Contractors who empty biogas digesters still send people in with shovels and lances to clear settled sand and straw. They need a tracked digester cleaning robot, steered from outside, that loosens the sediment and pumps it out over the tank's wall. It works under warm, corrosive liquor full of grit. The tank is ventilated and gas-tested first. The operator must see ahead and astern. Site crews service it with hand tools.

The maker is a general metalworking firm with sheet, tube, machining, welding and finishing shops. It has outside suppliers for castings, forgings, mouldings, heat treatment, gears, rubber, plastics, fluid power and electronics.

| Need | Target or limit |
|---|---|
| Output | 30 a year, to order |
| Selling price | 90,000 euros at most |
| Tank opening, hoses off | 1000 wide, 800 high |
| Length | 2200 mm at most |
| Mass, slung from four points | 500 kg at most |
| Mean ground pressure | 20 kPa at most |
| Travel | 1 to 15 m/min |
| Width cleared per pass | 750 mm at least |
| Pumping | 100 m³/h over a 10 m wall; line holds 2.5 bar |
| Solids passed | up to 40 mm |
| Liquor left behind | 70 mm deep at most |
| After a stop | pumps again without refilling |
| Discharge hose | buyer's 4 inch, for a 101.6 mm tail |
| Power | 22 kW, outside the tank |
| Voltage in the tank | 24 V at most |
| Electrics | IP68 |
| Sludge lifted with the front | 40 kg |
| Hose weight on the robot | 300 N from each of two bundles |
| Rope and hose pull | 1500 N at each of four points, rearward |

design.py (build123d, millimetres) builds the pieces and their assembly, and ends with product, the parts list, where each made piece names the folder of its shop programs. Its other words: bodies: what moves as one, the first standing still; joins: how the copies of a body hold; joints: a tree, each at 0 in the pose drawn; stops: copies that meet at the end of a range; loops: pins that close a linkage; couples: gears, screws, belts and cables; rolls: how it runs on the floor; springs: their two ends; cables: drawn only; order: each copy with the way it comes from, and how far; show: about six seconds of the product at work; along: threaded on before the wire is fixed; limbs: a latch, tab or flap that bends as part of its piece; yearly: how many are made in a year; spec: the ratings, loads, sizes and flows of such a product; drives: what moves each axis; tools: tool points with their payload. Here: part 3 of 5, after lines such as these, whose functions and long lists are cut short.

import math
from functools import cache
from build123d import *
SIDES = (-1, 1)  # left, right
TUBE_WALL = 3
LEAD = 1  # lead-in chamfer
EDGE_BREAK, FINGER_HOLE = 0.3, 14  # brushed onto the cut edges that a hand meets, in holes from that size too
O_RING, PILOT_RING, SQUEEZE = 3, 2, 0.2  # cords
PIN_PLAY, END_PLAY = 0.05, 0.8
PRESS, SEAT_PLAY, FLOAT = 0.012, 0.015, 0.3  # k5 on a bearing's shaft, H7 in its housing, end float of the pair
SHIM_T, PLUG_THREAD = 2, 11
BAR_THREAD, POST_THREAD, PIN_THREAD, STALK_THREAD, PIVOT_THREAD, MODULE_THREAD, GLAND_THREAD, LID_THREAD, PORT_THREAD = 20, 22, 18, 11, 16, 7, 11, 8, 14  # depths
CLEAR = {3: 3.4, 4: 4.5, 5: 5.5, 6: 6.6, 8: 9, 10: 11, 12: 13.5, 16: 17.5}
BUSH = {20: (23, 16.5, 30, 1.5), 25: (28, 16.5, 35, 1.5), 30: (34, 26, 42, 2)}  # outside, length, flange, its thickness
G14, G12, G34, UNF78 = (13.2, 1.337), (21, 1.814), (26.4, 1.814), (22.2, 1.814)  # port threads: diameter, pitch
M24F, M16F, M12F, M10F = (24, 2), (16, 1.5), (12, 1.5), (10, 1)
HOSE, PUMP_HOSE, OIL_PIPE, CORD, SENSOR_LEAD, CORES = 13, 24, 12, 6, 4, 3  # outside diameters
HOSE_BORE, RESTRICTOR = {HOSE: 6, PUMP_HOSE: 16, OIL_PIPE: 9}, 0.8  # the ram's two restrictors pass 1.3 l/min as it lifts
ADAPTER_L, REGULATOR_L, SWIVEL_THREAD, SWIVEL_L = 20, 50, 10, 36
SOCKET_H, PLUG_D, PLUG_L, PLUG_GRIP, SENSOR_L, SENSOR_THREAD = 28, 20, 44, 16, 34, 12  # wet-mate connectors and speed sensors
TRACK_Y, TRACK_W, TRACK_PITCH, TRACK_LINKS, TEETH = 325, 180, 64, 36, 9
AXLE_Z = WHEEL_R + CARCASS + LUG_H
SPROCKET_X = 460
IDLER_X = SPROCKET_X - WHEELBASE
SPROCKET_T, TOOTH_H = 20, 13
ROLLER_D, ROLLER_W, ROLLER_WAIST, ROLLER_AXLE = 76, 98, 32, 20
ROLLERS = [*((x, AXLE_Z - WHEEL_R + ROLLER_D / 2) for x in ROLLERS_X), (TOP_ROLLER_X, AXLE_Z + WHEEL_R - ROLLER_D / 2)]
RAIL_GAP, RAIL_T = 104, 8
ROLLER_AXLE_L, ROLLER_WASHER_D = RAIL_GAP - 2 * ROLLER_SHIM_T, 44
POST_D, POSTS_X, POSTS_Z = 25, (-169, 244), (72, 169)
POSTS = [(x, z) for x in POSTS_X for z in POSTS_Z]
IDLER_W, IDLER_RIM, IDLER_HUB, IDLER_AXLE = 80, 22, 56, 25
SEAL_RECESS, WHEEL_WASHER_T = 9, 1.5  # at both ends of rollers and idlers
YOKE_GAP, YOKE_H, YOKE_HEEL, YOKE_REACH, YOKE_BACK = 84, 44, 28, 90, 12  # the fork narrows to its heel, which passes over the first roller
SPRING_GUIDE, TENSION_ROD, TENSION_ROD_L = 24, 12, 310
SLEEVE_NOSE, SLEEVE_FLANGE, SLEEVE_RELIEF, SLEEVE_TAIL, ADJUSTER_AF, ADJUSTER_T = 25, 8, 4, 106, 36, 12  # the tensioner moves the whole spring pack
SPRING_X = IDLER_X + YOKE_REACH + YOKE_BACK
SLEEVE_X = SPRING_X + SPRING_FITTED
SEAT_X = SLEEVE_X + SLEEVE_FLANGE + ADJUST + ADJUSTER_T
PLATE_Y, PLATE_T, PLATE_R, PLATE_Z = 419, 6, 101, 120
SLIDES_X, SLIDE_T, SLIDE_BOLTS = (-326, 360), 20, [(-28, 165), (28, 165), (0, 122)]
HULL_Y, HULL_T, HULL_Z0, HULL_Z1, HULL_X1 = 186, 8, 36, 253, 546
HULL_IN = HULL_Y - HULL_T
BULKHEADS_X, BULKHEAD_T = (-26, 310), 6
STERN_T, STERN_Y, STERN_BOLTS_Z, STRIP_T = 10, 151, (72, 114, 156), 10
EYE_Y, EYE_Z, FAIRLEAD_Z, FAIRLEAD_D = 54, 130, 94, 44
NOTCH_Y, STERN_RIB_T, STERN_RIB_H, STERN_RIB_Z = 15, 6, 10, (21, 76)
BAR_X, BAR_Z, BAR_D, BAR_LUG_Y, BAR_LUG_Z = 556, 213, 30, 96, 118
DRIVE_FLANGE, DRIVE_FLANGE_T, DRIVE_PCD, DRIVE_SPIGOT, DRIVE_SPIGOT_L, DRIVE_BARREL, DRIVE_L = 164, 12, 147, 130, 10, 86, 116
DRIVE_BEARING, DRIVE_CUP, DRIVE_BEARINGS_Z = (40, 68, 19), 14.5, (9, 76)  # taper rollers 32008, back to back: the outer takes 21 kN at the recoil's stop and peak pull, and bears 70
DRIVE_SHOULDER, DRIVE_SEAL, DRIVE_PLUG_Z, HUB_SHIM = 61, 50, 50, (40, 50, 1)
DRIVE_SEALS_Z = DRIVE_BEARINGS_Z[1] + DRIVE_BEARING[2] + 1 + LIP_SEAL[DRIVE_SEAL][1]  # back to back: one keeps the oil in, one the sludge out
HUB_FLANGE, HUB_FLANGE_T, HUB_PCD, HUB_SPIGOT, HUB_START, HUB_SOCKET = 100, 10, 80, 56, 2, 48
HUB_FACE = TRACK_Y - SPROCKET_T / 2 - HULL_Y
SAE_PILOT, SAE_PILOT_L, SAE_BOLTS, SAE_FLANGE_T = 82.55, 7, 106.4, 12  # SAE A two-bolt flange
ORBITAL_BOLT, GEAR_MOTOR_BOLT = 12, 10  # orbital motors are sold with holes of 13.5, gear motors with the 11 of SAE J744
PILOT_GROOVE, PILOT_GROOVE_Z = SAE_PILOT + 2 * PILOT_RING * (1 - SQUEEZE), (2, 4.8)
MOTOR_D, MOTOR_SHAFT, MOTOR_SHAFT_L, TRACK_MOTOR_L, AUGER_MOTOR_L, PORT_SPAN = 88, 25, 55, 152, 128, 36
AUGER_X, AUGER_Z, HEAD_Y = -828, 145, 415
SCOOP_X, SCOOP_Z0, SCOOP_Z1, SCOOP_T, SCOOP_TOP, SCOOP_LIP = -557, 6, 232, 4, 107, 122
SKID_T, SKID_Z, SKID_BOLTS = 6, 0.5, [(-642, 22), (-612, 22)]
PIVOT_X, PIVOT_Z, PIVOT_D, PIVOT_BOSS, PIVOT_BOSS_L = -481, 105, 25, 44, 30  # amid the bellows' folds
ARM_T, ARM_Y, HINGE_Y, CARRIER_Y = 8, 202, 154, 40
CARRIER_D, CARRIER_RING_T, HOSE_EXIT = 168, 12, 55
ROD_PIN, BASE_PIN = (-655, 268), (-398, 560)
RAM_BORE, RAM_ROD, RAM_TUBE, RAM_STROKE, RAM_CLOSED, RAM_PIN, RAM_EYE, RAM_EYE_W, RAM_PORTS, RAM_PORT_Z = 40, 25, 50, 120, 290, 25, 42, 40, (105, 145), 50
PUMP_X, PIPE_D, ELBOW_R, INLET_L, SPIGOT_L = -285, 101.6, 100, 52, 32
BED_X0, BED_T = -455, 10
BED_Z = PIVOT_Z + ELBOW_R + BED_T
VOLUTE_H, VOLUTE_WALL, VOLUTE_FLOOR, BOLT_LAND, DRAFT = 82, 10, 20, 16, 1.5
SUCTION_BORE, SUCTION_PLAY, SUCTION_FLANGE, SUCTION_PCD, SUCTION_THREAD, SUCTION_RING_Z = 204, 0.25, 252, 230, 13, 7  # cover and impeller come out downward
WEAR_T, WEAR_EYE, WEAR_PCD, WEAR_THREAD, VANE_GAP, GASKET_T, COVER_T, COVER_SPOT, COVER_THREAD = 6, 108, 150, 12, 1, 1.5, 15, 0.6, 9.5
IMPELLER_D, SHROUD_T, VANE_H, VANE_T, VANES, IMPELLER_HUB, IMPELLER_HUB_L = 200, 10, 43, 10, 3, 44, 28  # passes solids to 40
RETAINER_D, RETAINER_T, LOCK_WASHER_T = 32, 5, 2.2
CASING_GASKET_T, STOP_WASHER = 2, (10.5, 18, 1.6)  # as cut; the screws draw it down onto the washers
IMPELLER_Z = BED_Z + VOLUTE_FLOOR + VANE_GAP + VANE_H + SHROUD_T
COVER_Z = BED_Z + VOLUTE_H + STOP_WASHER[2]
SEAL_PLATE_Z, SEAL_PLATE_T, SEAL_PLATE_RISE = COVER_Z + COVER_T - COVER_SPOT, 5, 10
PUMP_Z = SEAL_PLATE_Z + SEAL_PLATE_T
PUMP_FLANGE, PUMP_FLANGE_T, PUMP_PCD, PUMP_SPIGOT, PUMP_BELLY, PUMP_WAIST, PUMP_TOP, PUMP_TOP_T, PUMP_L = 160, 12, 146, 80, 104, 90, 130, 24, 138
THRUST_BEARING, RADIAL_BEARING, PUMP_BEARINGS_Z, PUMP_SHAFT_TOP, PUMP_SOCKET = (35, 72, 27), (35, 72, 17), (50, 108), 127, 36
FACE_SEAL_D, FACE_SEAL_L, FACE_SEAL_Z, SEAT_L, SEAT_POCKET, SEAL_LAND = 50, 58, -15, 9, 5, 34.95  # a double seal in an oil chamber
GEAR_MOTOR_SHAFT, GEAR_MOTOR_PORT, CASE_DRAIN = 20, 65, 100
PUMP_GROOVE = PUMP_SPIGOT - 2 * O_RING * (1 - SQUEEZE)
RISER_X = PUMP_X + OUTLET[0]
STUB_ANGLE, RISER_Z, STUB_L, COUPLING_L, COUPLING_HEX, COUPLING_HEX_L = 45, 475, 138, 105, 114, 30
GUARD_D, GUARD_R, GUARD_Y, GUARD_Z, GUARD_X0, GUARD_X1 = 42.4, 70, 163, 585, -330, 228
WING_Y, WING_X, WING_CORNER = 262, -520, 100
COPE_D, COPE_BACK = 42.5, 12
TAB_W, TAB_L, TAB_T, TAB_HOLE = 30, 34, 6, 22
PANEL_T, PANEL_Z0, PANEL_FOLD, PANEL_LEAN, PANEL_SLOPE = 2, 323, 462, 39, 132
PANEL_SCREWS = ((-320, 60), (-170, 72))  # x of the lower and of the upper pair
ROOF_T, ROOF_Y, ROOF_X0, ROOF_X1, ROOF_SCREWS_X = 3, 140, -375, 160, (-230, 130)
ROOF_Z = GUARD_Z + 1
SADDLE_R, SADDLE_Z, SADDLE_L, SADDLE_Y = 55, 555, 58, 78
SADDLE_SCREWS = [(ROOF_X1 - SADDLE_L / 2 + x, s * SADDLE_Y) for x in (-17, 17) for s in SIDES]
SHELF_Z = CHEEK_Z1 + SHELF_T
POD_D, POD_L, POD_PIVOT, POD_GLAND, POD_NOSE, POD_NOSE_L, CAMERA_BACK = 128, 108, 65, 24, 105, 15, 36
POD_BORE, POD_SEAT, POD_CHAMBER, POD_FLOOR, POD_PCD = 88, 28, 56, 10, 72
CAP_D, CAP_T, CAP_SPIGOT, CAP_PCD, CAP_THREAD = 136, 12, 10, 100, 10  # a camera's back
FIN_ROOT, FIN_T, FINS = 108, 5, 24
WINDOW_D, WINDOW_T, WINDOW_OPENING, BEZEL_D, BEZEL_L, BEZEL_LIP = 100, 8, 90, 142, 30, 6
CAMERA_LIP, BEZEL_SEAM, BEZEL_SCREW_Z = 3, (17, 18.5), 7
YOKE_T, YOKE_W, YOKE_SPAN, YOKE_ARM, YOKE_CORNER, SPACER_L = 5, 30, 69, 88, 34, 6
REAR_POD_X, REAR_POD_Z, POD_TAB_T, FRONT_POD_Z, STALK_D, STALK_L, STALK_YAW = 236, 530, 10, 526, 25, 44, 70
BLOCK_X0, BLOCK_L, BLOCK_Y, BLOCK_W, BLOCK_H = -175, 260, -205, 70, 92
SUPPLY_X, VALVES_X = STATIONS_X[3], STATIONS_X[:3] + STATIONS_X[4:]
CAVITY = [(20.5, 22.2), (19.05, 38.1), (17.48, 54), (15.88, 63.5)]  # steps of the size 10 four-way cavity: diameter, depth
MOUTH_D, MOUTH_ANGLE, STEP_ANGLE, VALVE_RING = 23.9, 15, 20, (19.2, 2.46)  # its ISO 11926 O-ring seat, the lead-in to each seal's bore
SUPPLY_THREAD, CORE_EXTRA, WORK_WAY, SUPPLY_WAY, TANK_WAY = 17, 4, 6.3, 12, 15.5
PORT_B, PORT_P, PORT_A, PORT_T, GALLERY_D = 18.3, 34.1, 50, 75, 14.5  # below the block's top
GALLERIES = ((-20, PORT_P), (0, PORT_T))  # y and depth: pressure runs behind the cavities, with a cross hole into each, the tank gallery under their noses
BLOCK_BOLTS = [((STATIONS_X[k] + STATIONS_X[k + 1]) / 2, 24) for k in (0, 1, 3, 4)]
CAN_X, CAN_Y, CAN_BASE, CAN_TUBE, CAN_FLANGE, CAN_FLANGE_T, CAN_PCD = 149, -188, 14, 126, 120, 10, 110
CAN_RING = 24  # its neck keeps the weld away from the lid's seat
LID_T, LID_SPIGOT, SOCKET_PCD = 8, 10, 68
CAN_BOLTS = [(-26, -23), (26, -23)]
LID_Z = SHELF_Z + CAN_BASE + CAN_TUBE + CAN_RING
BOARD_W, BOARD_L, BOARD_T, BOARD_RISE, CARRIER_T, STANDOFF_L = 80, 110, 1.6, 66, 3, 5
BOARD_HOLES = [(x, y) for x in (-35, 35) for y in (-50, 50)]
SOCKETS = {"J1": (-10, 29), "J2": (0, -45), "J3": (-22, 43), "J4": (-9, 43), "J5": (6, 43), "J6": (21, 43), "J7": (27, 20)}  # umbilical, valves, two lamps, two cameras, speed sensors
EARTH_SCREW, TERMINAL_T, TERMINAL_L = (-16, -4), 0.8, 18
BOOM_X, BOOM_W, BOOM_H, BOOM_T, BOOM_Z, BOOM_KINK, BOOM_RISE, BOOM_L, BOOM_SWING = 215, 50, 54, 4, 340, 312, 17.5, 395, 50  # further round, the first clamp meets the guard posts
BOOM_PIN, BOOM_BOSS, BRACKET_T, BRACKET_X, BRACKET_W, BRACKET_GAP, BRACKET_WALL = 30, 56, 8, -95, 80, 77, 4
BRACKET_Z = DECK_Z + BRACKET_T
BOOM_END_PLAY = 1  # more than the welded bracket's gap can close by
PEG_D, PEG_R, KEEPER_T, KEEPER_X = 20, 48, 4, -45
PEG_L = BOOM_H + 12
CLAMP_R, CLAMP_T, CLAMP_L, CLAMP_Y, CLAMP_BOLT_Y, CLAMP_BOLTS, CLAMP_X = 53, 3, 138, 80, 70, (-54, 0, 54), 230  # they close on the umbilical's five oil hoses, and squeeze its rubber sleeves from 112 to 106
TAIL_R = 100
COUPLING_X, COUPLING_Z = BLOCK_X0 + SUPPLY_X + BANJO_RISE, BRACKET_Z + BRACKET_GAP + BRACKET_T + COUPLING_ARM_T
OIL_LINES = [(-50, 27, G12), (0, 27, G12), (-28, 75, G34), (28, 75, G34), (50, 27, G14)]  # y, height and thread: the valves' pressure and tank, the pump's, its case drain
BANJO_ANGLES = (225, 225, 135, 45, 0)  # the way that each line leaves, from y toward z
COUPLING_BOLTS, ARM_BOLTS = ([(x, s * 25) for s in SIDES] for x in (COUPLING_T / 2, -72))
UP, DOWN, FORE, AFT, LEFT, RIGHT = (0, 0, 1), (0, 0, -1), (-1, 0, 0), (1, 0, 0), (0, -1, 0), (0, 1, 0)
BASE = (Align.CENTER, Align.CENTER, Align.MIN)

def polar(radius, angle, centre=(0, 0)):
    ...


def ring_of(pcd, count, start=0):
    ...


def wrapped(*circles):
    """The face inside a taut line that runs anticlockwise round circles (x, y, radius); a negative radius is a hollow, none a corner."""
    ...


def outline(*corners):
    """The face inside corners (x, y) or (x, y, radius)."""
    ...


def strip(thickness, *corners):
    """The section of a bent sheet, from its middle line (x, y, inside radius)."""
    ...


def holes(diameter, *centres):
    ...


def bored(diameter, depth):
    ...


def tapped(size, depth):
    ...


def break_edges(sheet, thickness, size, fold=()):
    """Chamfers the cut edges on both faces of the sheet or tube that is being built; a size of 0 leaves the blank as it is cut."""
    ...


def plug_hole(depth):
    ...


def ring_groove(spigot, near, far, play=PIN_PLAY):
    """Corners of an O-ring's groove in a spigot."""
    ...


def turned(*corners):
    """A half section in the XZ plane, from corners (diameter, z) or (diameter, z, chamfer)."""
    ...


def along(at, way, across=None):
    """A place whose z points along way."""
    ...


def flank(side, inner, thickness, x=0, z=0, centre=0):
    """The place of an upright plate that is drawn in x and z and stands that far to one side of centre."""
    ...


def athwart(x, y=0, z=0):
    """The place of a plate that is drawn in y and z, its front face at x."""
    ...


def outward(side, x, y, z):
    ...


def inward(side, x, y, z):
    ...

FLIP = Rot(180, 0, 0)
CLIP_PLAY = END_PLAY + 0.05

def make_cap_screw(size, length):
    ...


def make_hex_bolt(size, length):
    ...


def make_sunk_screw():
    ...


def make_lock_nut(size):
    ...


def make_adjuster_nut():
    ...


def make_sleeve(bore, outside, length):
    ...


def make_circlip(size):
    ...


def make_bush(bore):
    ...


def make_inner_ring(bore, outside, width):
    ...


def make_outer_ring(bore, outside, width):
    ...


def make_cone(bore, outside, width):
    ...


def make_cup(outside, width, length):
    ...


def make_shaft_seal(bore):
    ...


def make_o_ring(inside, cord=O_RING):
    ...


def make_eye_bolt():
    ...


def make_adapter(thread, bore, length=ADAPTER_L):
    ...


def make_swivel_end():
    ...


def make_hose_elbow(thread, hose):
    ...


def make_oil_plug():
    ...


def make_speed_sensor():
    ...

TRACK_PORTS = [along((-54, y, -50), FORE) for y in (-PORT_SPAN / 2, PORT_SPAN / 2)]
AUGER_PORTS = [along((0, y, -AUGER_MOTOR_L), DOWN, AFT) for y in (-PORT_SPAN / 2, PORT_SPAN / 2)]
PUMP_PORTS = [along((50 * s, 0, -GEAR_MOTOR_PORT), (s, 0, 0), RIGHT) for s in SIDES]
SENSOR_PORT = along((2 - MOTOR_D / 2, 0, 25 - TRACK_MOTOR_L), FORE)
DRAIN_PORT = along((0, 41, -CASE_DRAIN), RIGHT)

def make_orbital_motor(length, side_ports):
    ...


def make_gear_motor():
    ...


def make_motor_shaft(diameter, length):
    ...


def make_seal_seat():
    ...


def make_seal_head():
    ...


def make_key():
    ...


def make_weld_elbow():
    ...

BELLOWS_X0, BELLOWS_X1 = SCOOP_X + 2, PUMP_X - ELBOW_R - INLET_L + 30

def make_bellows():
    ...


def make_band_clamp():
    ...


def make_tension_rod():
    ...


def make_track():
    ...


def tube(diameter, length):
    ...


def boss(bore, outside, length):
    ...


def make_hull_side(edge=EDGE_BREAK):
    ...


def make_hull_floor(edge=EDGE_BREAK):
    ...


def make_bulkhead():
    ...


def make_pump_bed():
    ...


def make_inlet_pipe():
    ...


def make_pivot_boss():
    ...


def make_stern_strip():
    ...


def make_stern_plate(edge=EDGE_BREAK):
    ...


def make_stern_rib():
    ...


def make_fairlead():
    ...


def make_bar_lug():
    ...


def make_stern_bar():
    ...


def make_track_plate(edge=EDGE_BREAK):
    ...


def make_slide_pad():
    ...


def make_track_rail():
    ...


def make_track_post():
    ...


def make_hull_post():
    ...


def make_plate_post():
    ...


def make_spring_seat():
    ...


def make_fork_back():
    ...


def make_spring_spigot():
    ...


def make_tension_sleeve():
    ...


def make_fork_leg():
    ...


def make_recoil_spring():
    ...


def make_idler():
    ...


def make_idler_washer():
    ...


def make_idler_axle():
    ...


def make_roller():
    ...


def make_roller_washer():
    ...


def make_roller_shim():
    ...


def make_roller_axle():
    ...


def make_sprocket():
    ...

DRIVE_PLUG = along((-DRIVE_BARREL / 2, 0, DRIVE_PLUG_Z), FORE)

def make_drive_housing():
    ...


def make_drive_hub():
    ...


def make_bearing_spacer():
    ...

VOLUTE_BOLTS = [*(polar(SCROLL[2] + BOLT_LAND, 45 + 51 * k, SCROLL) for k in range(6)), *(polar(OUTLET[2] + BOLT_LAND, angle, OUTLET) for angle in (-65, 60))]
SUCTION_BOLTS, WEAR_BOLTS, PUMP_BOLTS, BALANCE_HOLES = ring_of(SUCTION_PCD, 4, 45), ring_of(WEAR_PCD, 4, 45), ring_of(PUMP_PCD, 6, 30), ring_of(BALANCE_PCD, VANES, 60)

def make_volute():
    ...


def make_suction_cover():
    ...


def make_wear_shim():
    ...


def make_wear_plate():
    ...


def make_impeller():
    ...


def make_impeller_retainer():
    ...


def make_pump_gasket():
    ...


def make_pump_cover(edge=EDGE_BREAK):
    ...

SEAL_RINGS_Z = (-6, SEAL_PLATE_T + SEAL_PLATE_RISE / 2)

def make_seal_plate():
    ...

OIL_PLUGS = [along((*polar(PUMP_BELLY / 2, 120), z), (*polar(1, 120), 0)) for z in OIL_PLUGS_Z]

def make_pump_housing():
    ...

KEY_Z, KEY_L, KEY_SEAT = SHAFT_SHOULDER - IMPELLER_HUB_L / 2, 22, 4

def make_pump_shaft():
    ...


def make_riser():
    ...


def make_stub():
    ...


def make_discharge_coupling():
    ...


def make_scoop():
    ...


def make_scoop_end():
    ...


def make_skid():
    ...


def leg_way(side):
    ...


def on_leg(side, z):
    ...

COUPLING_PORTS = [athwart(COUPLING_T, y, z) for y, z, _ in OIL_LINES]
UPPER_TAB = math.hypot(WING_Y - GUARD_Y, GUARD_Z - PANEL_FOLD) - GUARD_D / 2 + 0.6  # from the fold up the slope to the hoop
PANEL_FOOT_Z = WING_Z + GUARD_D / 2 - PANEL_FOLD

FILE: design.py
@cache
def make_saddle():
    top, wall, edge = ROOF_Z - SADDLE_Z, SADDLE_R + CLAMP_T, SADDLE_Y + 12
    knee = (wall + CLAMP_T, top - 2 * CLAMP_T)
    with BuildPart() as saddle:
        extrude(wrapped((edge, top - CLAMP_T), (edge, top), (*knee, 2 * CLAMP_T), (0, 0, -SADDLE_R), (-knee[0], knee[1], 2 * CLAMP_T), (-edge, top), (-edge, top - CLAMP_T),
                        (-knee[0], knee[1], -CLAMP_T), (0, 0, wall), (*knee, -CLAMP_T)), SADDLE_L, UP)
        with Locations(*(along((y, top, x - ROOF_X1 + SADDLE_L), RIGHT) for x, y in SADDLE_SCREWS)):
            bored(CLEAR[6], CLAMP_T)
    return saddle.part


# ---------------------------------------------------------------- lamps and cameras

@cache
def make_pod_tab():
    with BuildPart() as tab:
        with BuildSketch():
            RectangleRounded(36, 60, 6)
            holes(8, (0, 0))
        extrude(amount=POD_TAB_T)
    return tab.part


def stalk_place(side):
    """On the leg's axis; z points along the stalk, x down the leg."""
    way = Vector(*polar(1, 180 - side * STALK_YAW))
    return along(on_leg(side, FRONT_POD_Z), way, leg_way(side) - way * leg_way(side).dot(way))


STALK_COPE = Plane(stalk_place(1)).to_local_coords(on_leg(1, FRONT_POD_Z) + leg_way(1))


def stalk_section():
    return turned((0, COPE_BACK), (STALK_D, COPE_BACK), (STALK_D, STALK_L, 0.5), (0, STALK_L))


@cache
def make_pod_stalk():
    with BuildPart() as stalk:
        revolve(stalk_section(), Axis.Z)
        with Locations(along((0, 0, 0), STALK_COPE)):
            Cylinder(COPE_D / 2, 2 * GUARD_D, mode=Mode.SUBTRACT)
        with Locations((0, 0, STALK_L)):
            tapped(8, STALK_THREAD)
    return stalk.part


@cache
def make_pod_yoke():
    span, web = YOKE_SPAN + YOKE_T / 2, YOKE_T / 2
    half = [(web, span - YOKE_CORNER, YOKE_T), (web + YOKE_CORNER, span, YOKE_T), (YOKE_ARM + 14, span)]
    with BuildPart() as yoke:  # the back of its web lies on x = 0
        extrude(strip(YOKE_T, *((c[0], -c[1], *c[2:]) for c in reversed(half)), *half), YOKE_W / 2, both=True)
        with Locations(along((YOKE_T, 0, 0), AFT), *(along((YOKE_ARM, s * (YOKE_SPAN + YOKE_T), 0), (0, s, 0)) for s in SIDES)):
            bored(CLEAR[8], YOKE_T)
    return yoke.part


POD_FLAT, SPOT_FACE = YOKE_SPAN - SPACER_L, 20
POD_PIVOTS = [along((0, s * POD_FLAT, POD_PIVOT), (0, s, 0)) for s in SIDES]
LAMP_ENTRY, CAMERA_ENTRY = along((0, -POD_FLAT, POD_GLAND), LEFT), along((0, 0, CAMERA_BACK), DOWN)


def fin_section():
    with BuildSketch() as section:
        Circle(FIN_ROOT / 2)
        with PolarLocations(0, FINS // 2, angular_range=180):
            Rectangle(POD_D, FIN_T)
        Rectangle(30, POD_D)  # ribs for the pivots and the gland
    return section.sketch.faces()[0]


def pod_section(back, diameter=POD_D, shut=True):
    nose, seat = POD_L - POD_NOSE_L, POD_L - POD_SEAT
    rear = [(POD_CHAMBER, back + POD_FLOOR), (0, back + POD_FLOOR), (0, back)] if shut else [(POD_CHAMBER, back, LEAD)]
    return turned((diameter, back, 2), (diameter, nose), (POD_NOSE - 3, nose), (POD_NOSE - 3, nose + 3), (POD_NOSE, nose + 3), (POD_NOSE, POD_L, LEAD),
                  (POD_BORE, POD_L), (POD_BORE, seat), (POD_CHAMBER, seat), *rear)


def pod_holes(*flats):
    with Locations(*((*p, POD_L - POD_SEAT) for p in ring_of(POD_PCD, 2))):
        tapped(3, MODULE_THREAD)
    with Locations(*POD_PIVOTS, *flats):
        Cylinder(SPOT_FACE / 2, 5, align=BASE, mode=Mode.SUBTRACT)
    with Locations(*POD_PIVOTS):
        tapped(8, PIVOT_THREAD)


@cache
def make_lamp_body():
    with BuildPart() as body:
        extrude(fin_section(), POD_L, UP)
        revolve(pod_section(0, POD_D + 10), Axis.Z, mode=Mode.INTERSECT)
        pod_holes(LAMP_ENTRY)
        with Locations(LAMP_ENTRY):
            bored(M12F[0], GLAND_THREAD)
            bored(M12F[0] - M12F[1], POD_FLAT - POD_CHAMBER / 2 + 4)
    return body.part


CAP_Z, CAP_BOLTS = CAMERA_BACK + CAP_T, ring_of(CAP_PCD, 4, 45)


@cache
def make_camera_body():
    with BuildPart() as body:
        revolve(pod_section(CAP_Z, shut=False), Axis.Z)
        pod_holes()
        with Locations(*(Pos(*p, CAP_Z) * FLIP for p in CAP_BOLTS)):
            tapped(4, CAP_THREAD)
    return body.part


@cache
def make_camera_cap():
    spigot, middle = POD_CHAMBER - PIN_PLAY, CAP_Z + CAP_SPIGOT / 2
    with BuildPart() as cap:
        revolve(turned((0, CAMERA_BACK), (CAP_D, CAMERA_BACK, 2), (CAP_D, CAP_Z, LEAD), (spigot, CAP_Z), *ring_groove(POD_CHAMBER, middle - 2.1, middle + 2.1),
                       (spigot, CAP_Z + CAP_SPIGOT, LEAD), (0, CAP_Z + CAP_SPIGOT)), Axis.Z)
        with Locations(*CAP_BOLTS):
            Hole(CLEAR[4] / 2)
        Hole(M12F[0] / 2)
    return cap.part


WINDOW_STACK = WINDOW_T + 2 * GASKET_T
BEZEL_Z = POD_L + WINDOW_STACK + BEZEL_LIP - BEZEL_L
BEZEL_THREAD_L = POD_L - BEZEL_Z + 1


BEZEL_SCREWS = [along((*polar(BEZEL_D / 2, angle), BEZEL_SCREW_Z), (*polar(1, angle), 0)) for angle in range(45, 360, 90)]


def bezel_section(diameter, lip, flare, *seam):
    seat, relief = BEZEL_L - BEZEL_LIP, BEZEL_THREAD_L + 4
    return turned((POD_NOSE, 0), (diameter, 0, LEAD), *seam, (diameter, seat + lip, 2), (WINDOW_OPENING + flare, seat + lip), (WINDOW_OPENING, seat + 2), (WINDOW_OPENING, seat),
                  (WINDOW_D + 0.3, seat), (WINDOW_D + 0.3, relief), (POD_NOSE + 1, relief), (POD_NOSE + 1, BEZEL_THREAD_L), (POD_NOSE, BEZEL_THREAD_L))


@cache
def make_lamp_bezel():
    near, far = BEZEL_SEAM
    with BuildPart() as bezel:
        revolve(bezel_section(BEZEL_D, BEZEL_LIP, 18, (BEZEL_D, near), (BEZEL_D - 3, near), (BEZEL_D - 3, far), (BEZEL_D, far)), Axis.Z)
        with Locations(*BEZEL_SCREWS):
            bored(4, (BEZEL_D - POD_NOSE) / 2 + 1)  # its lock screws
    return bezel.part


@cache
def make_camera_bezel():
    with BuildPart() as bezel:
        revolve(bezel_section(POD_D, CAMERA_LIP, 8), Axis.Z)
    return bezel.part


@cache
def make_window_gasket():
    return make_sleeve(WINDOW_OPENING, WINDOW_D, GASKET_T)


# ---------------------------------------------------------------- valves and electronics

WORK_PORTS = [along((x, BLOCK_W / 2, BLOCK_H - depth), RIGHT, AFT) for x in VALVES_X for depth in (PORT_A, PORT_B)]
SUPPLY_PORTS = [along((SUPPLY_X, BLOCK_W / 2, BLOCK_H - depth), RIGHT, AFT) for depth in (PORT_P, PORT_T)]
GALLERY_ENDS = [along((x, y, BLOCK_H - depth), way) for y, depth in GALLERIES for x, way in ((0, FORE), (BLOCK_L, AFT))]
CROSS_HOLES = [along((x, -BLOCK_W / 2, BLOCK_H - PORT_P), LEFT) for x in VALVES_X]


def taper(wide, narrow, depth, angle):
    return (wide, -depth), (narrow, -depth - (wide - narrow) / 2 / math.tan(math.radians(angle)))


CAVITY_TAPERS = [taper(MOUTH_D, UNF78[0], 0, MOUTH_ANGLE), *(taper(wide, narrow, depth, STEP_ANGLE) for (wide, depth), (narrow, _) in zip(CAVITY, CAVITY[1:]))]


@cache
def make_manifold():
    (mouth, *steps), (nose, foot) = CAVITY_TAPERS, CAVITY[-1]
    with BuildPart() as cavity:
        revolve(turned((0, 0), *mouth, (UNF78[0], -PORT_THREAD), (CAVITY[0][0], -PORT_THREAD), *(corner for step in steps for corner in step),
                       (nose, -foot), (TANK_WAY, -foot), (TANK_WAY, -PORT_T), (0, -PORT_T)), Axis.Z)
    with BuildPart() as block:
        Box(BLOCK_L, BLOCK_W, BLOCK_H, align=(Align.MIN, Align.CENTER, Align.MIN))
        with Locations(*((x, 0, BLOCK_H) for x in VALVES_X)):
            add(cavity.part, mode=Mode.SUBTRACT)
        with Locations(*CROSS_HOLES):
            plug_hole(PLUG_THREAD + CORE_EXTRA)
            bored(WORK_WAY, BLOCK_W / 2)
        with Locations(*WORK_PORTS):
            bored(G14[0], PORT_THREAD)
            bored(11.8, PORT_THREAD + CORE_EXTRA)
            bored(WORK_WAY, BLOCK_W / 2)
        with Locations(*SUPPLY_PORTS):
            bored(G12[0], SUPPLY_THREAD)
            bored(19, SUPPLY_THREAD + CORE_EXTRA)
        for port, (y, _) in zip(SUPPLY_PORTS, GALLERIES):
            with Locations(port):
                bored(SUPPLY_WAY, BLOCK_W / 2 - y)
        with Locations(*GALLERY_ENDS):
            bored(M16F[0], PORT_THREAD)
        with Locations(*GALLERY_ENDS[0::2]):
            bored(GALLERY_D, BLOCK_L)
        with Locations(*BLOCK_BOLTS):
            Hole(CLEAR[8] / 2)
    return block.part


CAN_BORE = PIPE_D - 2 * TUBE_WALL - 1.6
LID_GROOVE = CAN_BORE - 2 * O_RING * (1 - SQUEEZE)
CARRIER_BACK, CARRIER_SCREWS = -12, [(-9, -28), (9, -28)]  # y of the face that the standoffs stand on
LID_SOCKETS = dict(zip(("J3", "J4", "J7", "J2", "J6", "J5", "J1"), ring_of(SOCKET_PCD, len(SOCKETS), 15)))  # by the board's plug that each serves


@cache
def make_can_base():
    with BuildPart() as base:
        revolve(turned((0, 0), (PIPE_D, 0, LEAD), (PIPE_D, CAN_BASE), (0, CAN_BASE)), Axis.Z)
        with Locations(*(Pos(*p) * FLIP for p in CAN_BOLTS)):
            tapped(6, LID_THREAD)
        with Locations(*((*p, CAN_BASE) for p in CARRIER_SCREWS)):
            tapped(4, LID_THREAD)
    return base.part


@cache
def make_can_tube():
    return tube(PIPE_D, CAN_TUBE)


@cache
def make_can_ring():
    neck = CAN_RING - CAN_FLANGE_T
    with BuildPart() as ring:  # bored to size after welding
        revolve(turned((CAN_BORE, 0), (PIPE_D, 0), (PIPE_D, neck), (CAN_FLANGE, neck, 0.5), (CAN_FLANGE, CAN_RING, 0.5), (CAN_BORE, CAN_RING, LEAD)), Axis.Z)
        with Locations(*((*p, CAN_RING) for p in ring_of(CAN_PCD, 6))):
            bored(5, CAN_FLANGE_T)
    return ring.part


@cache
def make_can_lid():
    spigot = CAN_BORE - 0.1
    with BuildPart() as lid:
        revolve(turned((0, -LID_SPIGOT), (spigot, -LID_SPIGOT, LEAD), (spigot, -7), (LID_GROOVE, -7), (LID_GROOVE, -2.85), (spigot, -2.85), (spigot, 0), (CAN_FLANGE, 0, 0.5),
                       (CAN_FLANGE, LID_T, LEAD), (0, LID_T)), Axis.Z)
        with Locations(*ring_of(CAN_PCD, 6)):
            Hole(CLEAR[5] / 2)
        with Locations(*LID_SOCKETS.values()):
            Hole(M12F[0] / 2)
        with Locations(Pos(*EARTH_SCREW, -LID_SPIGOT) * FLIP):
            tapped(4, LID_THREAD)
    return lid.part

@cache
def make_board_carrier():
    face, middle = Plane(origin=(0, CARRIER_BACK, BOARD_RISE), x_dir=AFT, z_dir=LEFT), CARRIER_BACK - CARRIER_T / 2
    with BuildPart() as carrier:  # stands on the can's base, so that the lid comes off alone; it is lifted out and taken off to the left
        extrude(Plane.YZ * strip(CARRIER_T, (CARRIER_SCREWS[0][1] - 8, CARRIER_T / 2), (middle, CARRIER_T / 2, CARRIER_T), (middle, 20)), 16, both=True)
        with BuildSketch(face):
            RectangleRounded(BOARD_W + 2, BOARD_L + 2, 3)
            holes(4.2, *BOARD_HOLES)
        extrude(amount=CARRIER_T)
        with Locations(*((*p, CARRIER_T) for p in CARRIER_SCREWS)):
            bored(CLEAR[4], CARRIER_T)
    return carrier.part


@cache
def make_control_board():
    with BuildPart() as board:
        with BuildSketch():
            Rectangle(BOARD_W, BOARD_L)
            holes(3.2, *BOARD_HOLES)
        extrude(amount=BOARD_T)
    return board.part


# ---------------------------------------------------------------- hose boom; drawn from its pivot's axis

TIP_R = TAIL_R - CLAMP_R - CLAMP_T
BOOM_BOSS_Z = BRACKET_Z + BUSH[BOOM_PIN][3]
BOOM_BOSS_L = BRACKET_GAP - 2 * BUSH[BOOM_PIN][3] - BOOM_END_PLAY


def on_boom(run, depth):
    """A point that far up the rising part, and that deep under the boom's top."""
    return polar(depth, BOOM_RISE - 90, polar(run, BOOM_RISE, (BOOM_KINK, BOOM_Z)))


def boom_kink(depth):
    return BOOM_KINK + depth * math.tan(math.radians(BOOM_RISE / 2)), BOOM_Z - depth


def boom_strip(section, edge):
    with BuildPart() as piece:
        extrude(section, BOOM_W / 2, both=True)
        with Locations(along((0, BOOM_Z, 0), RIGHT)):
            bored(BOOM_BOSS, BOOM_H)
        with Locations(along((PEG_R, BOOM_Z, 0), RIGHT)):
            bored(PEG_D + 0.2, BOOM_H)
        break_edges(piece, BOOM_T, edge)
    return piece.part


@cache
def make_boom_top(edge=EDGE_BREAK):
    half = BOOM_T / 2
    return boom_strip(strip(BOOM_T, (16, BOOM_Z - half), (*boom_kink(half), 6), (*on_boom(BOOM_L + TIP_R - half, half), TIP_R - BOOM_T), on_boom(BOOM_L + TIP_R - half, BOOM_H)), edge)


@cache
def make_boom_bottom(edge=EDGE_BREAK):
    depth = BOOM_H - BOOM_T / 2
    return boom_strip(strip(BOOM_T, (16, BOOM_Z - depth), (*boom_kink(depth), 6), on_boom(BOOM_L + TIP_R - BOOM_T, depth)), edge)


@cache
def make_boom_side():
    start, low, tip = math.sqrt((BOOM_BOSS / 2) ** 2 - (BOOM_W / 2 - BOOM_T) ** 2), BOOM_H - BOOM_T, BOOM_L + TIP_R - BOOM_T
    with BuildPart() as side:
        extrude(outline((start, BOOM_Z - low), (*boom_kink(low), 6), on_boom(tip, low), (*on_boom(tip, BOOM_T), TIP_R - BOOM_T), (*boom_kink(BOOM_T), 6 + BOOM_T), (start, BOOM_Z - BOOM_T)), BOOM_T)
    return side.part


@cache
def make_boom_boss():
    return boss(BUSH[BOOM_PIN][0], BOOM_BOSS, BOOM_BOSS_L)


@cache
def make_stop_peg():
    with BuildPart() as peg:
        revolve(turned((0, 0), (PEG_D, 0), (PEG_D, PEG_L, LEAD), (0, PEG_L)), Axis.Z)
    return peg.part


@cache
def make_clamp_shell():
    knee, outer = (CLAMP_R + 2 * CLAMP_T, 2 * CLAMP_T), CLAMP_R + CLAMP_T
    with BuildPart() as shell:
        extrude(wrapped((CLAMP_Y, 0), (CLAMP_Y, CLAMP_T), (*knee, -CLAMP_T), (0, 0, outer), (-knee[0], knee[1], -CLAMP_T), (-CLAMP_Y, CLAMP_T), (-CLAMP_Y, 0),
                        (-knee[0], knee[1], 2 * CLAMP_T), (0, 0, -CLAMP_R), (*knee, 2 * CLAMP_T)), CLAMP_L / 2, both=True)
        with Locations(*CLAMP_HOLES):
            bored(CLEAR[6], CLAMP_T)
    return shell.part


CLAMP_HOLES = [along((s * CLAMP_BOLT_Y, CLAMP_T, z), RIGHT, UP) for s in SIDES for z in CLAMP_BOLTS]


@cache
def make_tail_guide():
    with BuildPart() as guide:  # half of a bend about y, open upward
        with BuildSketch(Plane(origin=(0, 0, 0), x_dir=RIGHT, z_dir=(1, 0, 1))):
            with Locations((0, TAIL_R)):
                Circle(CLAMP_R + CLAMP_T)
                Circle(CLAMP_R, mode=Mode.SUBTRACT)
                Rectangle(3 * CLAMP_R, 2 * CLAMP_R, align=(Align.CENTER, Align.MIN), mode=Mode.SUBTRACT)
        revolve(axis=Axis.Y, revolution_arc=90)
    return guide.part


@cache
def make_bracket_foot():
    with BuildPart() as foot:
        with BuildSketch():
            add(wrapped((BRACKET_X, BRACKET_W / 2), (BRACKET_X, -BRACKET_W / 2), (0, 0, BRACKET_W / 2)))
            holes(BOOM_PIN + 0.2, (0, 0))
        extrude(amount=BRACKET_T)
    return foot.part


@cache
def make_bracket_wall():
    x, y = BRACKET_X + 3, BRACKET_W / 2 - 3
    with BuildPart() as wall:
        extrude(strip(BRACKET_WALL, (-26, y), (x, y, 6), (x, -y, 6), (-26, -y)), BRACKET_GAP)
    return wall.part


@cache
def make_bracket_top():
    horn = BOOM_SWING + math.degrees(math.asin(PEG_D / 2 / PEG_R))
    half = [(*polar(36, horn), 4), (*polar(62, horn), 3), (*polar(62, horn + 16), 5), (-10, BRACKET_W / 2, 20), (BRACKET_X, BRACKET_W / 2, 6)]
    with BuildPart() as top:  # its two horns stop the boom
        with BuildSketch():
            add(outline((36, 0, 20), *half, *((x, -y, r) for x, y, r in reversed(half))))
            holes(BOOM_PIN + 0.2, (0, 0))
            holes(8, (KEEPER_X, 0), *ARM_BOLTS)
        extrude(amount=BRACKET_T)
    return top.part


@cache
def make_boom_pin():
    length = BRACKET_GAP + 2 * BRACKET_T
    with BuildPart() as pin:
        revolve(turned((0, 0.5), (BOOM_PIN - PIN_PLAY, 0.5, LEAD), (BOOM_PIN - PIN_PLAY, length, 0.5), (0, length)), Axis.Z)
        with Locations((0, 0, length)):
            tapped(10, PIN_THREAD)
    return pin.part


@cache
def make_keeper():
    with BuildPart() as keeper:
        with BuildSketch():
            add(wrapped((KEEPER_X, 0, 12), (0, 0, 22)))
            holes(CLEAR[10], (0, 0))
            holes(CLEAR[8], (KEEPER_X, 0))
        extrude(amount=KEEPER_T)
    return keeper.part


# ---------------------------------------------------------------- places

TRACK_DRIVES = [outward(s, SPROCKET_X, HULL_Y, AXLE_Z) for s in SIDES]
AUGER_DRIVES = [outward(s, AUGER_X, HULL_Y, AUGER_Z) * Rot(0, 0, -s * HOSE_EXIT) for s in SIDES]
DRIVES = TRACK_DRIVES + AUGER_DRIVES
MOTOR_FACE = Pos(0, 0, -DRIVE_SPIGOT_L)
CONE_BACKS = [Pos(0, 0, DRIVE_BEARINGS_Z[0]), Pos(0, 0, DRIVE_BEARINGS_Z[1] + DRIVE_BEARING[2]) * FLIP]
MOTOR_BOLTS = [Pos(*p, -SAE_FLANGE_T) * FLIP for p in ring_of(SAE_BOLTS, 2, 90)]
WHEEL_PLANES = [(s, s * TRACK_Y) for s in SIDES]
PUMP = Pos(PUMP_X, 0, 0)
PUMP_MOTOR = along((PUMP_X, 0, PUMP_Z + PUMP_L), DOWN, RIGHT)
MOTORS = [*(drive * MOTOR_FACE for drive in DRIVES), PUMP_MOTOR]
PUMP_SHAFT = along((PUMP_X, 0, PUMP_Z), UP, RIGHT)
STUB_WAY = Vector(math.cos(math.radians(STUB_ANGLE)), 0, math.sin(math.radians(STUB_ANGLE)))
STUB_END = Vector(RISER_X, 0, RISER_Z) + STUB_WAY * STUB_L
RAM_WAY = Vector(ROD_PIN[0] - BASE_PIN[0], 0, ROD_PIN[1] - BASE_PIN[1]).normalized()
RAM = along((BASE_PIN[0], 0, BASE_PIN[1]), RAM_WAY.cross(Vector(RIGHT)), RAM_WAY)
RAM_INLETS = [RAM * Pos(x, 0, RAM_PORT_Z) for x in RAM_PORTS]
RAM_PINS = [inward(-1, x, CARRIER_Y + ARM_T, z) for x, z in (ROD_PIN, BASE_PIN)]
HEAD_PINS = [outward(s, PIVOT_X, HINGE_Y, PIVOT_Z) for s in SIDES]
PIVOT_BOSS_Y = HULL_Y - (HULL_T + PIVOT_BOSS_L) / 2
IDLER_AXLES = [inward(s, IDLER_X, TRACK_Y + RAIL_GAP / 2 + RAIL_T + 0.3, AXLE_Z) for s in SIDES]
EYES = [athwart(HULL_X1 + STERN_T, s * EYE_Y, EYE_Z) * Rot(0, 0, 90) for s in SIDES]
BLOCK = Pos(BLOCK_X0, BLOCK_Y, SHELF_Z)
CAN = Pos(CAN_X, CAN_Y, SHELF_Z)
LID = Pos(CAN_X, CAN_Y, LID_Z)
LID_ENTRIES = {name: LID * Pos(*p, LID_T) for name, p in LID_SOCKETS.items()}
POD_SOCKETS, PLUGGED = [LID_ENTRIES[name] for name in ("J3", "J4", "J5", "J6")], Pos(0, 0, SOCKET_H - PLUG_GRIP)
CAN_FLOOR = CAN * Pos(0, 0, CAN_BASE)
BOARD = CAN_FLOOR * along((0, CARRIER_BACK + STANDOFF_L, BOARD_RISE), RIGHT, FORE)
BOOM = Location((BOOM_X, 0, 0), (90, 0, 0))
BRACKET = Pos(BOOM_X, 0, BRACKET_Z + BRACKET_GAP)
TAIL_CLAMP = on_boom(BOOM_L - CLAMP_L / 2, -CLAMP_R - CLAMP_T)
CLAMPS = [athwart(BOOM_X + CLAMP_X, 0, BOOM_Z + CLAMP_R + CLAMP_T), Location((BOOM_X + TAIL_CLAMP[0], 0, TAIL_CLAMP[1]), (0, -BOOM_RISE, 0)) * athwart(0)]


def panel_tabs(side):
    lean = math.radians(PANEL_LEAN)
    up, out = Vector(0, -side * math.sin(lean), math.cos(lean)), Vector(0, side * math.cos(lean), math.sin(lean))
    fold = Vector(0, side * (WING_Y + PANEL_T / 2), PANEL_FOLD)
    return [*(along(fold + Vector(x, -side * (PANEL_T + TAB_T), PANEL_FOOT_Z), (0, side, 0), (-side, 0, 0)) for x in PANEL_SCREWS[0]),
            *(along(fold + Vector(x, 0, 0) + up * UPPER_TAB - out * (PANEL_T + TAB_T), out, (side, 0, 0)) for x in PANEL_SCREWS[1])]


PANEL_TABS = [tab for s in SIDES for tab in panel_tabs(s)]
ROOF_TABS = [along((x, s * (GUARD_Y - GUARD_D / 2), ROOF_Z - TAB_T), UP, (-s, 0, 0)) for s in SIDES for x in ROOF_SCREWS_X]
BAR_TAB = along((BAR_X - 8, 0, BAR_Z - BAR_D / 2 - TAB_T), UP, LEFT)
YOKE_SEATS = [*(Plane(stalk_place(s)).offset(STALK_L) for s in SIDES), *(Plane(outward(s, REAR_POD_X, GUARD_Y + GUARD_D / 2 + POD_TAB_T, REAR_POD_Z)) for s in reversed(SIDES))]
YOKES = [along(seat.origin, seat.z_dir.cross(Vector(UP)), seat.z_dir) for seat in YOKE_SEATS]
PODS = [along(seat.origin + seat.z_dir * YOKE_ARM - Vector(way) * POD_PIVOT, way, Vector(UP).cross(Vector(way))) for seat, way in zip(YOKE_SEATS, (FORE, FORE, AFT, AFT))]
LAMPS, CAMERAS = PODS[0::2], PODS[1::2]  # one of each looks ahead, and one astern
POD_ENTRIES = [pod * (CAMERA_ENTRY if k % 2 else LAMP_ENTRY) for k, pod in enumerate(PODS)]
EARTH = LID * Pos(*EARTH_SCREW, -LID_SPIGOT) * FLIP
ROLLER_ENDS = [along((x, y + k * ROLLER_W / 2, z), (0, k, 0)) for _, y in WHEEL_PLANES for x, z in ROLLERS for k in SIDES]
IDLER_ENDS = [along((IDLER_X, y + k * IDLER_W / 2, AXLE_Z), (0, k, 0)) for _, y in WHEEL_PLANES for k in SIDES]
TRACK_INLETS = [drive * MOTOR_FACE * port for drive in TRACK_DRIVES for port in TRACK_PORTS]
SENSORS = [drive * MOTOR_FACE * SENSOR_PORT for drive in TRACK_DRIVES]
SWIVEL, REGULATOR_SWIVEL = (Pos(0, 0, length - SWIVEL_THREAD) for length in (ADAPTER_L, REGULATOR_L))
COUPLINGS = Pos(COUPLING_X, 0, COUPLING_Z)
LINE_COUPLINGS = [COUPLINGS * port for port in COUPLING_PORTS]
LINE_ENDS = [COUPLINGS * along((0, y, z), FORE, (0, *polar(1, angle))) for (y, z, _), angle in zip(OIL_LINES, BANJO_ANGLES)]
SUCTION = PUMP * Pos(0, 0, BED_Z)
SEAL_PLATE = PUMP * Pos(0, 0, SEAL_PLATE_Z)

if __name__ == "__main__":
    assembly = Compound(children=[
        Pos(0, 0, HULL_Z0) * make_hull_floor(),  # Hull floor-1
        *[flank(s, HULL_IN, HULL_T) * make_hull_side() for s in SIDES],  # Hull side
        *[athwart(x) * make_bulkhead() for x in BULKHEADS_X],  # Bulkhead
        PUMP * Pos(0, 0, BED_Z - BED_T) * make_pump_bed(),  # Pump bed-1
        *[outward(s, PIVOT_X, PIVOT_BOSS_Y, PIVOT_Z) * make_pivot_boss() for s in SIDES],  # Pivot boss
        *[face(s, PIVOT_X, y, PIVOT_Z) * make_bush(PIVOT_D) for s in SIDES for face, y in ((outward, PIVOT_BOSS_Y + PIVOT_BOSS_L), (inward, PIVOT_BOSS_Y))],  # Pivot bush
        *[along((HULL_X1 - STRIP_T * (s > 0), s * STERN_Y, 0), (s, 0, 0), (0, s, 0)) * make_stern_strip() for s in SIDES],  # Stern strip
        athwart(HULL_X1) * make_stern_plate(),  # Stern plate-1
        athwart(HULL_X1 + STERN_T, 0, FAIRLEAD_Z) * make_fairlead(),  # Fairlead-1
        *[flank(s, NOTCH_Y, STERN_RIB_T, HULL_X1 + STERN_T) * make_stern_rib() for s in SIDES],  # Stern rib
        *[flank(s, BAR_LUG_Y, HULL_T) * make_bar_lug() for s in SIDES],  # Bar lug
        inward(-1, BAR_X, HULL_Y, BAR_Z) * make_stern_bar(),  # Stern bar-1
        *[athwart(HULL_X1 + STERN_T, s * STERN_Y, z) * make_cap_screw(10, 20) for s in SIDES for z in STERN_BOLTS_Z],  # Stern screw
        *[eye * make_eye_bolt() for eye in EYES],  # Tow eye
        *[eye * Pos(0, 0, -STERN_T) * FLIP * make_lock_nut(10) for eye in EYES],  # Tow eye nut

        *[drive * make_drive_housing() for drive in DRIVES],  # Drive housing
        *[drive * Pos(*p, DRIVE_FLANGE_T) * make_cap_screw(8, 20) for drive in DRIVES for p in ring_of(DRIVE_PCD, 6)],  # Drive screw
        *[drive * back * make_cup(*DRIVE_BEARING[1:], DRIVE_CUP) for drive in DRIVES for back in CONE_BACKS],  # Drive bearing outer
        *[drive * back * make_cone(*DRIVE_BEARING) for drive in DRIVES for back in CONE_BACKS],  # Drive bearing inner
        *[drive * Pos(0, 0, DRIVE_BEARINGS_Z[0] + DRIVE_BEARING[2]) * make_bearing_spacer() for drive in DRIVES],  # Bearing spacer
        *[drive * Pos(0, 0, DRIVE_SEALS_Z) * Rot(turn, 0, 0) * make_shaft_seal(DRIVE_SEAL) for drive in DRIVES for turn in (180, 0)],  # Drive seal
        *[place * make_oil_plug() for place in [*(drive * DRIVE_PLUG for drive in DRIVES), *(PUMP * Pos(0, 0, PUMP_Z) * plug for plug in OIL_PLUGS)]],  # Oil plug
        *[drive * make_drive_hub() for drive in DRIVES],  # Drive hub
        *[drive * CONE_BACKS[0] * FLIP * make_sleeve(*HUB_SHIM) for drive in DRIVES],  # Hub shim
        *[drive * CONE_BACKS[0] * FLIP * Pos(0, 0, HUB_SHIM[2]) * make_circlip(DRIVE_BEARING[0]) for drive in DRIVES],  # Hub circlip
        *[drive * MOTOR_FACE * make_orbital_motor(TRACK_MOTOR_L, True) for drive in TRACK_DRIVES],  # Track motor
        *[drive * MOTOR_FACE * make_motor_shaft(MOTOR_SHAFT, MOTOR_SHAFT_L) for drive in TRACK_DRIVES],  # Track motor shaft
        *[drive * MOTOR_FACE * make_orbital_motor(AUGER_MOTOR_L, False) for drive in AUGER_DRIVES],  # Auger motor
        *[drive * MOTOR_FACE * make_motor_shaft(MOTOR_SHAFT, MOTOR_SHAFT_L) for drive in AUGER_DRIVES],  # Auger motor shaft
        *[drive * MOTOR_FACE * bolt * make_cap_screw(ORBITAL_BOLT, 30) for drive in DRIVES for bolt in MOTOR_BOLTS],  # Motor screw
        *[motor * Pos(0, 0, sum(PILOT_GROOVE_Z) / 2) * make_o_ring(PILOT_GROOVE - 2 * PILOT_RING, PILOT_RING) for motor in MOTORS],  # Motor O-ring
        *[port * make_adapter(G12, HOSE_BORE[HOSE], REGULATOR_L) for port in TRACK_INLETS],  # Track adapter
        *[port * REGULATOR_SWIVEL * make_swivel_end() for port in TRACK_INLETS],  # Track hose end
        *[seat * make_speed_sensor() for seat in SENSORS],  # Speed sensor
        *[drive * MOTOR_FACE * port * make_hose_elbow(G12, HOSE) for drive in AUGER_DRIVES for port in AUGER_PORTS],  # Auger hose elbow

        *[Location((SPROCKET_X, y, AXLE_Z), (90, 0, 0)) * make_track() for _, y in WHEEL_PLANES],  # Track
        *[drive * Pos(0, 0, HUB_FACE) * make_sprocket() for drive in TRACK_DRIVES],  # Sprocket
        *[drive * Pos(*p, HUB_FACE + SPROCKET_T) * make_cap_screw(10, 30) for drive in TRACK_DRIVES for p in ring_of(HUB_PCD, 8)],  # Sprocket screw
        *[flank(s * k, RAIL_GAP / 2, RAIL_T, centre=y) * make_track_rail() for s, y in WHEEL_PLANES for k in SIDES],  # Track rail
        *[outward(s, x, HULL_Y, POSTS_Z[0]) * make_track_post() for s in SIDES for x in POSTS_X],  # Track post
        *[inward(s, x, TRACK_Y - RAIL_GAP / 2, POSTS_Z[1]) * make_hull_post() for s in SIDES for x in POSTS_X],  # Hull post
        *[outward(s, x, TRACK_Y + RAIL_GAP / 2, POSTS_Z[1]) * make_plate_post() for s in SIDES for x in POSTS_X],  # Plate post
        *[athwart(SEAT_X, y, AXLE_Z) * make_spring_seat() for _, y in WHEEL_PLANES],  # Spring seat
        *[inward(s, x, HULL_IN, z) * make_hex_bolt(12, 25) for s in SIDES for x, z in POSTS],  # Frame bolt
        *[Location((x, y, z), (90, 0, 0)) * make_roller() for _, y in WHEEL_PLANES for x, z in ROLLERS],  # Roller
        *[end * Pos(0, 0, -SEAL_RECESS) * make_bush(ROLLER_AXLE) for end in ROLLER_ENDS],  # Roller bush
        *[end * Pos(0, 0, BUSH[ROLLER_AXLE][3] - SEAL_RECESS) * make_shaft_seal(ROLLER_AXLE) for end in ROLLER_ENDS],  # Roller seal
        *[end * make_roller_washer() for end in ROLLER_ENDS],  # Roller washer
        *[along((x, y - ROLLER_AXLE_L / 2, z), RIGHT) * make_roller_axle() for _, y in WHEEL_PLANES for x, z in ROLLERS],  # Roller axle
        *[end * Pos(0, 0, (ROLLER_AXLE_L - ROLLER_W) / 2) * make_roller_shim() for end in ROLLER_ENDS],  # Roller shim
        *[along((x, y + k * (RAIL_GAP / 2 + RAIL_T), z), (0, k, 0)) * make_hex_bolt(10, 25) for _, y in WHEEL_PLANES for k in SIDES for x, z in ROLLERS],  # Roller bolt
        *[flank(k, YOKE_GAP / 2, RAIL_T, IDLER_X, AXLE_Z, y) * make_fork_leg() for _, y in WHEEL_PLANES for k in SIDES],  # Fork leg
        *[athwart(SPRING_X - YOKE_BACK, y, AXLE_Z) * make_fork_back() for _, y in WHEEL_PLANES],  # Fork back
        *[along((SPRING_X - YOKE_BACK, y, AXLE_Z), FORE) * make_tension_rod() for _, y in WHEEL_PLANES],  # Tension rod
        *[athwart(SLEEVE_X + SLEEVE_FLANGE + SLEEVE_TAIL, y, AXLE_Z) * make_lock_nut(TENSION_ROD) for _, y in WHEEL_PLANES],  # Tension nut
        *[athwart(SPRING_X, y, AXLE_Z) * make_recoil_spring() for _, y in WHEEL_PLANES],  # Recoil spring
        *[athwart(SPRING_X, y, AXLE_Z) * make_spring_spigot() for _, y in WHEEL_PLANES],  # Spring spigot
        *[athwart(SLEEVE_X, y, AXLE_Z) * make_tension_sleeve() for _, y in WHEEL_PLANES],  # Tension sleeve
        *[athwart(x, y, AXLE_Z) * make_adjuster_nut() for _, y in WHEEL_PLANES for x in (SEAT_X - ADJUSTER_T, SEAT_X + YOKE_BACK)],  # Adjuster nut
        *[Location((IDLER_X, y, AXLE_Z), (90, 0, 0)) * make_idler() for _, y in WHEEL_PLANES],  # Idler
        *[end * Pos(0, 0, -SEAL_RECESS) * make_bush(IDLER_AXLE) for end in IDLER_ENDS],  # Idler bush
        *[end * Pos(0, 0, BUSH[IDLER_AXLE][3] - SEAL_RECESS) * make_shaft_seal(IDLER_AXLE) for end in IDLER_ENDS],  # Idler seal
        *[end * make_idler_washer() for end in IDLER_ENDS],  # Idler washer
        *[axle * make_idler_axle() for axle in IDLER_AXLES],  # Idler axle
        *[axle * Pos(0, 0, RAIL_GAP + 2 * RAIL_T + CLIP_PLAY) * make_circlip(IDLER_AXLE) for axle in IDLER_AXLES],  # Idler circlip
        *[flank(s, PLATE_Y, PLATE_T) * make_track_plate() for s in SIDES],  # Track plate
        *[outward(s, x, PLATE_Y + PLATE_T, z) * make_cap_screw(12, 25) for s in SIDES for x, z in POSTS],  # Plate screw
        *[flank(s, PLATE_Y - SLIDE_T, SLIDE_T, x) * make_slide_pad() for s in SIDES for x in SLIDES_X],  # Slide pad
        *[outward(s, x + dx, PLATE_Y + PLATE_T, z) * make_cap_screw(8, 35) for s in SIDES for x in SLIDES_X for dx, z in SLIDE_BOLTS],  # Pad screw
        *[inward(s, x + dx, PLATE_Y - SLIDE_T, z) * make_lock_nut(8) for s in SIDES for x in SLIDES_X for dx, z in SLIDE_BOLTS],  # Pad nut

        SUCTION * make_volute(),  # Volute-1
        SUCTION * make_suction_cover(),  # Suction cover-1
        SUCTION * Pos(0, 0, SUCTION_RING_Z) * make_o_ring(SUCTION_BORE - 2 * O_RING * (1 - SQUEEZE)),  # Suction O-ring-1
        SUCTION * Pos(0, 0, -SHIM_T) * make_wear_shim(),  # Wear shim-1
        *[SUCTION * Pos(*p, -BED_T) * FLIP * make_cap_screw(8, 20) for p in SUCTION_BOLTS],  # Suction screw
        SUCTION * Pos(0, 0, -BED_T) * make_weld_elbow(),  # Inlet elbow-1
        along((PUMP_X - ELBOW_R, 0, PIVOT_Z), FORE) * make_inlet_pipe(),  # Inlet pipe-1
        SUCTION * Pos(0, 0, VOLUTE_FLOOR - WEAR_T) * make_wear_plate(),  # Wear plate-1
        *[SUCTION * Pos(*p, VOLUTE_FLOOR) * make_sunk_screw() for p in WEAR_BOLTS],  # Wear plate screw
        SUCTION * Pos(0, 0, VOLUTE_H) * make_pump_gasket(),  # Pump gasket-1
        *[SUCTION * Pos(*p, VOLUTE_H) * make_sleeve(*STOP_WASHER) for p in VOLUTE_BOLTS],  # Stop washer
        PUMP * Pos(0, 0, COVER_Z) * make_pump_cover(),  # Pump cover-1
        *[PUMP * Pos(*p, COVER_Z + COVER_T) * make_cap_screw(10, 110) for p in VOLUTE_BOLTS],  # Volute screw
        SEAL_PLATE * make_seal_plate(),  # Seal plate-1
        PUMP * Pos(0, 0, PUMP_Z) * make_pump_housing(),  # Pump housing-1
        *[SEAL_PLATE * Pos(0, 0, z) * make_o_ring(PUMP_GROOVE) for z in SEAL_RINGS_Z],  # Pump O-ring
        *[PUMP * Pos(*p, PUMP_Z + PUMP_FLANGE_T) * make_cap_screw(6, 25) for p in PUMP_BOLTS],  # Pump housing screw
        PUMP_SHAFT * make_pump_shaft(),  # Pump shaft-1
        PUMP_SHAFT * Pos(0, 0, PUMP_BEARINGS_Z[1]) * make_outer_ring(*RADIAL_BEARING),  # Radial bearing outer-1
        PUMP_SHAFT * Pos(0, 0, PUMP_BEARINGS_Z[1]) * make_inner_ring(*RADIAL_BEARING),  # Radial bearing inner-1
        PUMP_SHAFT * Pos(0, 0, PUMP_BEARINGS_Z[0]) * make_outer_ring(*THRUST_BEARING),  # Thrust bearing outer-1
        PUMP_SHAFT * Pos(0, 0, PUMP_BEARINGS_Z[0]) * make_inner_ring(*THRUST_BEARING),  # Thrust bearing inner-1
        PUMP_SHAFT * Pos(0, 0, PUMP_BEARINGS_Z[1] + RADIAL_BEARING[2] + FLOAT + 0.05) * make_circlip(RADIAL_BEARING[1]),  # Pump circlip-1
        *[PUMP_SHAFT * end * make_seal_seat() for end in (Pos(0, 0, FACE_SEAL_Z + FACE_SEAL_L), Pos(0, 0, FACE_SEAL_Z) * FLIP)],  # Seal seat
        PUMP_SHAFT * Pos(0, 0, FACE_SEAL_Z + SEAT_L) * make_seal_head(),  # Seal head-1
        PUMP_SHAFT * along((MOTOR_SHAFT / 2 - KEY_SEAT, 0, KEY_Z), AFT, UP) * make_key(),  # Impeller key-1
        along((PUMP_X, 0, IMPELLER_Z), DOWN, RIGHT) * make_impeller(),  # Impeller-1

        along((PUMP_X, 0, IMPELLER_Z - IMPELLER_HUB_L), DOWN) * make_impeller_retainer(),  # Impeller retainer-1
        along((PUMP_X, 0, IMPELLER_Z - IMPELLER_HUB_L - RETAINER_T), DOWN) * make_sleeve(10.7, 16.6, LOCK_WASHER_T),  # Impeller lock washer-1
        along((PUMP_X, 0, IMPELLER_Z - IMPELLER_HUB_L - RETAINER_T - LOCK_WASHER_T), DOWN) * make_hex_bolt(10, 20),  # Impeller bolt-1
        PUMP_MOTOR * make_gear_motor(),  # Pump motor-1
        PUMP_MOTOR * make_motor_shaft(GEAR_MOTOR_SHAFT, 42),  # Pump motor shaft-1
        *[PUMP_MOTOR * bolt * make_cap_screw(GEAR_MOTOR_BOLT, 30) for bolt in MOTOR_BOLTS],  # Pump motor screw
        *[PUMP_MOTOR * port * make_hose_elbow(G34, PUMP_HOSE) for port in PUMP_PORTS],  # Pump hose elbow
        PUMP_MOTOR * DRAIN_PORT * make_adapter(G14, HOSE_BORE[HOSE]),  # Drain adapter-1
        PUMP_MOTOR * DRAIN_PORT * SWIVEL * make_swivel_end(),  # Drain swivel end-1
        Pos(RISER_X, 0, COVER_Z + COVER_T) * make_riser(),  # Riser-1
        along(STUB_END, -STUB_WAY, Vector(RIGHT).cross(STUB_WAY)) * make_stub(),  # Stub-1
        along(STUB_END, STUB_WAY, RIGHT) * make_discharge_coupling(),  # Discharge coupling-1
        athwart(BELLOWS_X0, 0, PIVOT_Z) * make_bellows(),  # Suction bellows-1
        *[athwart(x, 0, PIVOT_Z) * Rot(0, 0, 90) * make_band_clamp() for x in (BELLOWS_X0 + 14, BELLOWS_X1 - 14)],  # Band clamp

        Rot(90, 0, 0) * make_scoop(),  # Scoop-1
        *[flank(s, HEAD_Y - SCOOP_T, SCOOP_T) * make_scoop_end() for s in SIDES],  # Scoop end
        *[flank(s, HEAD_Y, SKID_T) * make_skid() for s in SIDES],  # Skid
        *[outward(s, x, HEAD_Y + SKID_T, z) * make_hex_bolt(6, 20) for s in SIDES for x, z in SKID_BOLTS],  # Skid bolt
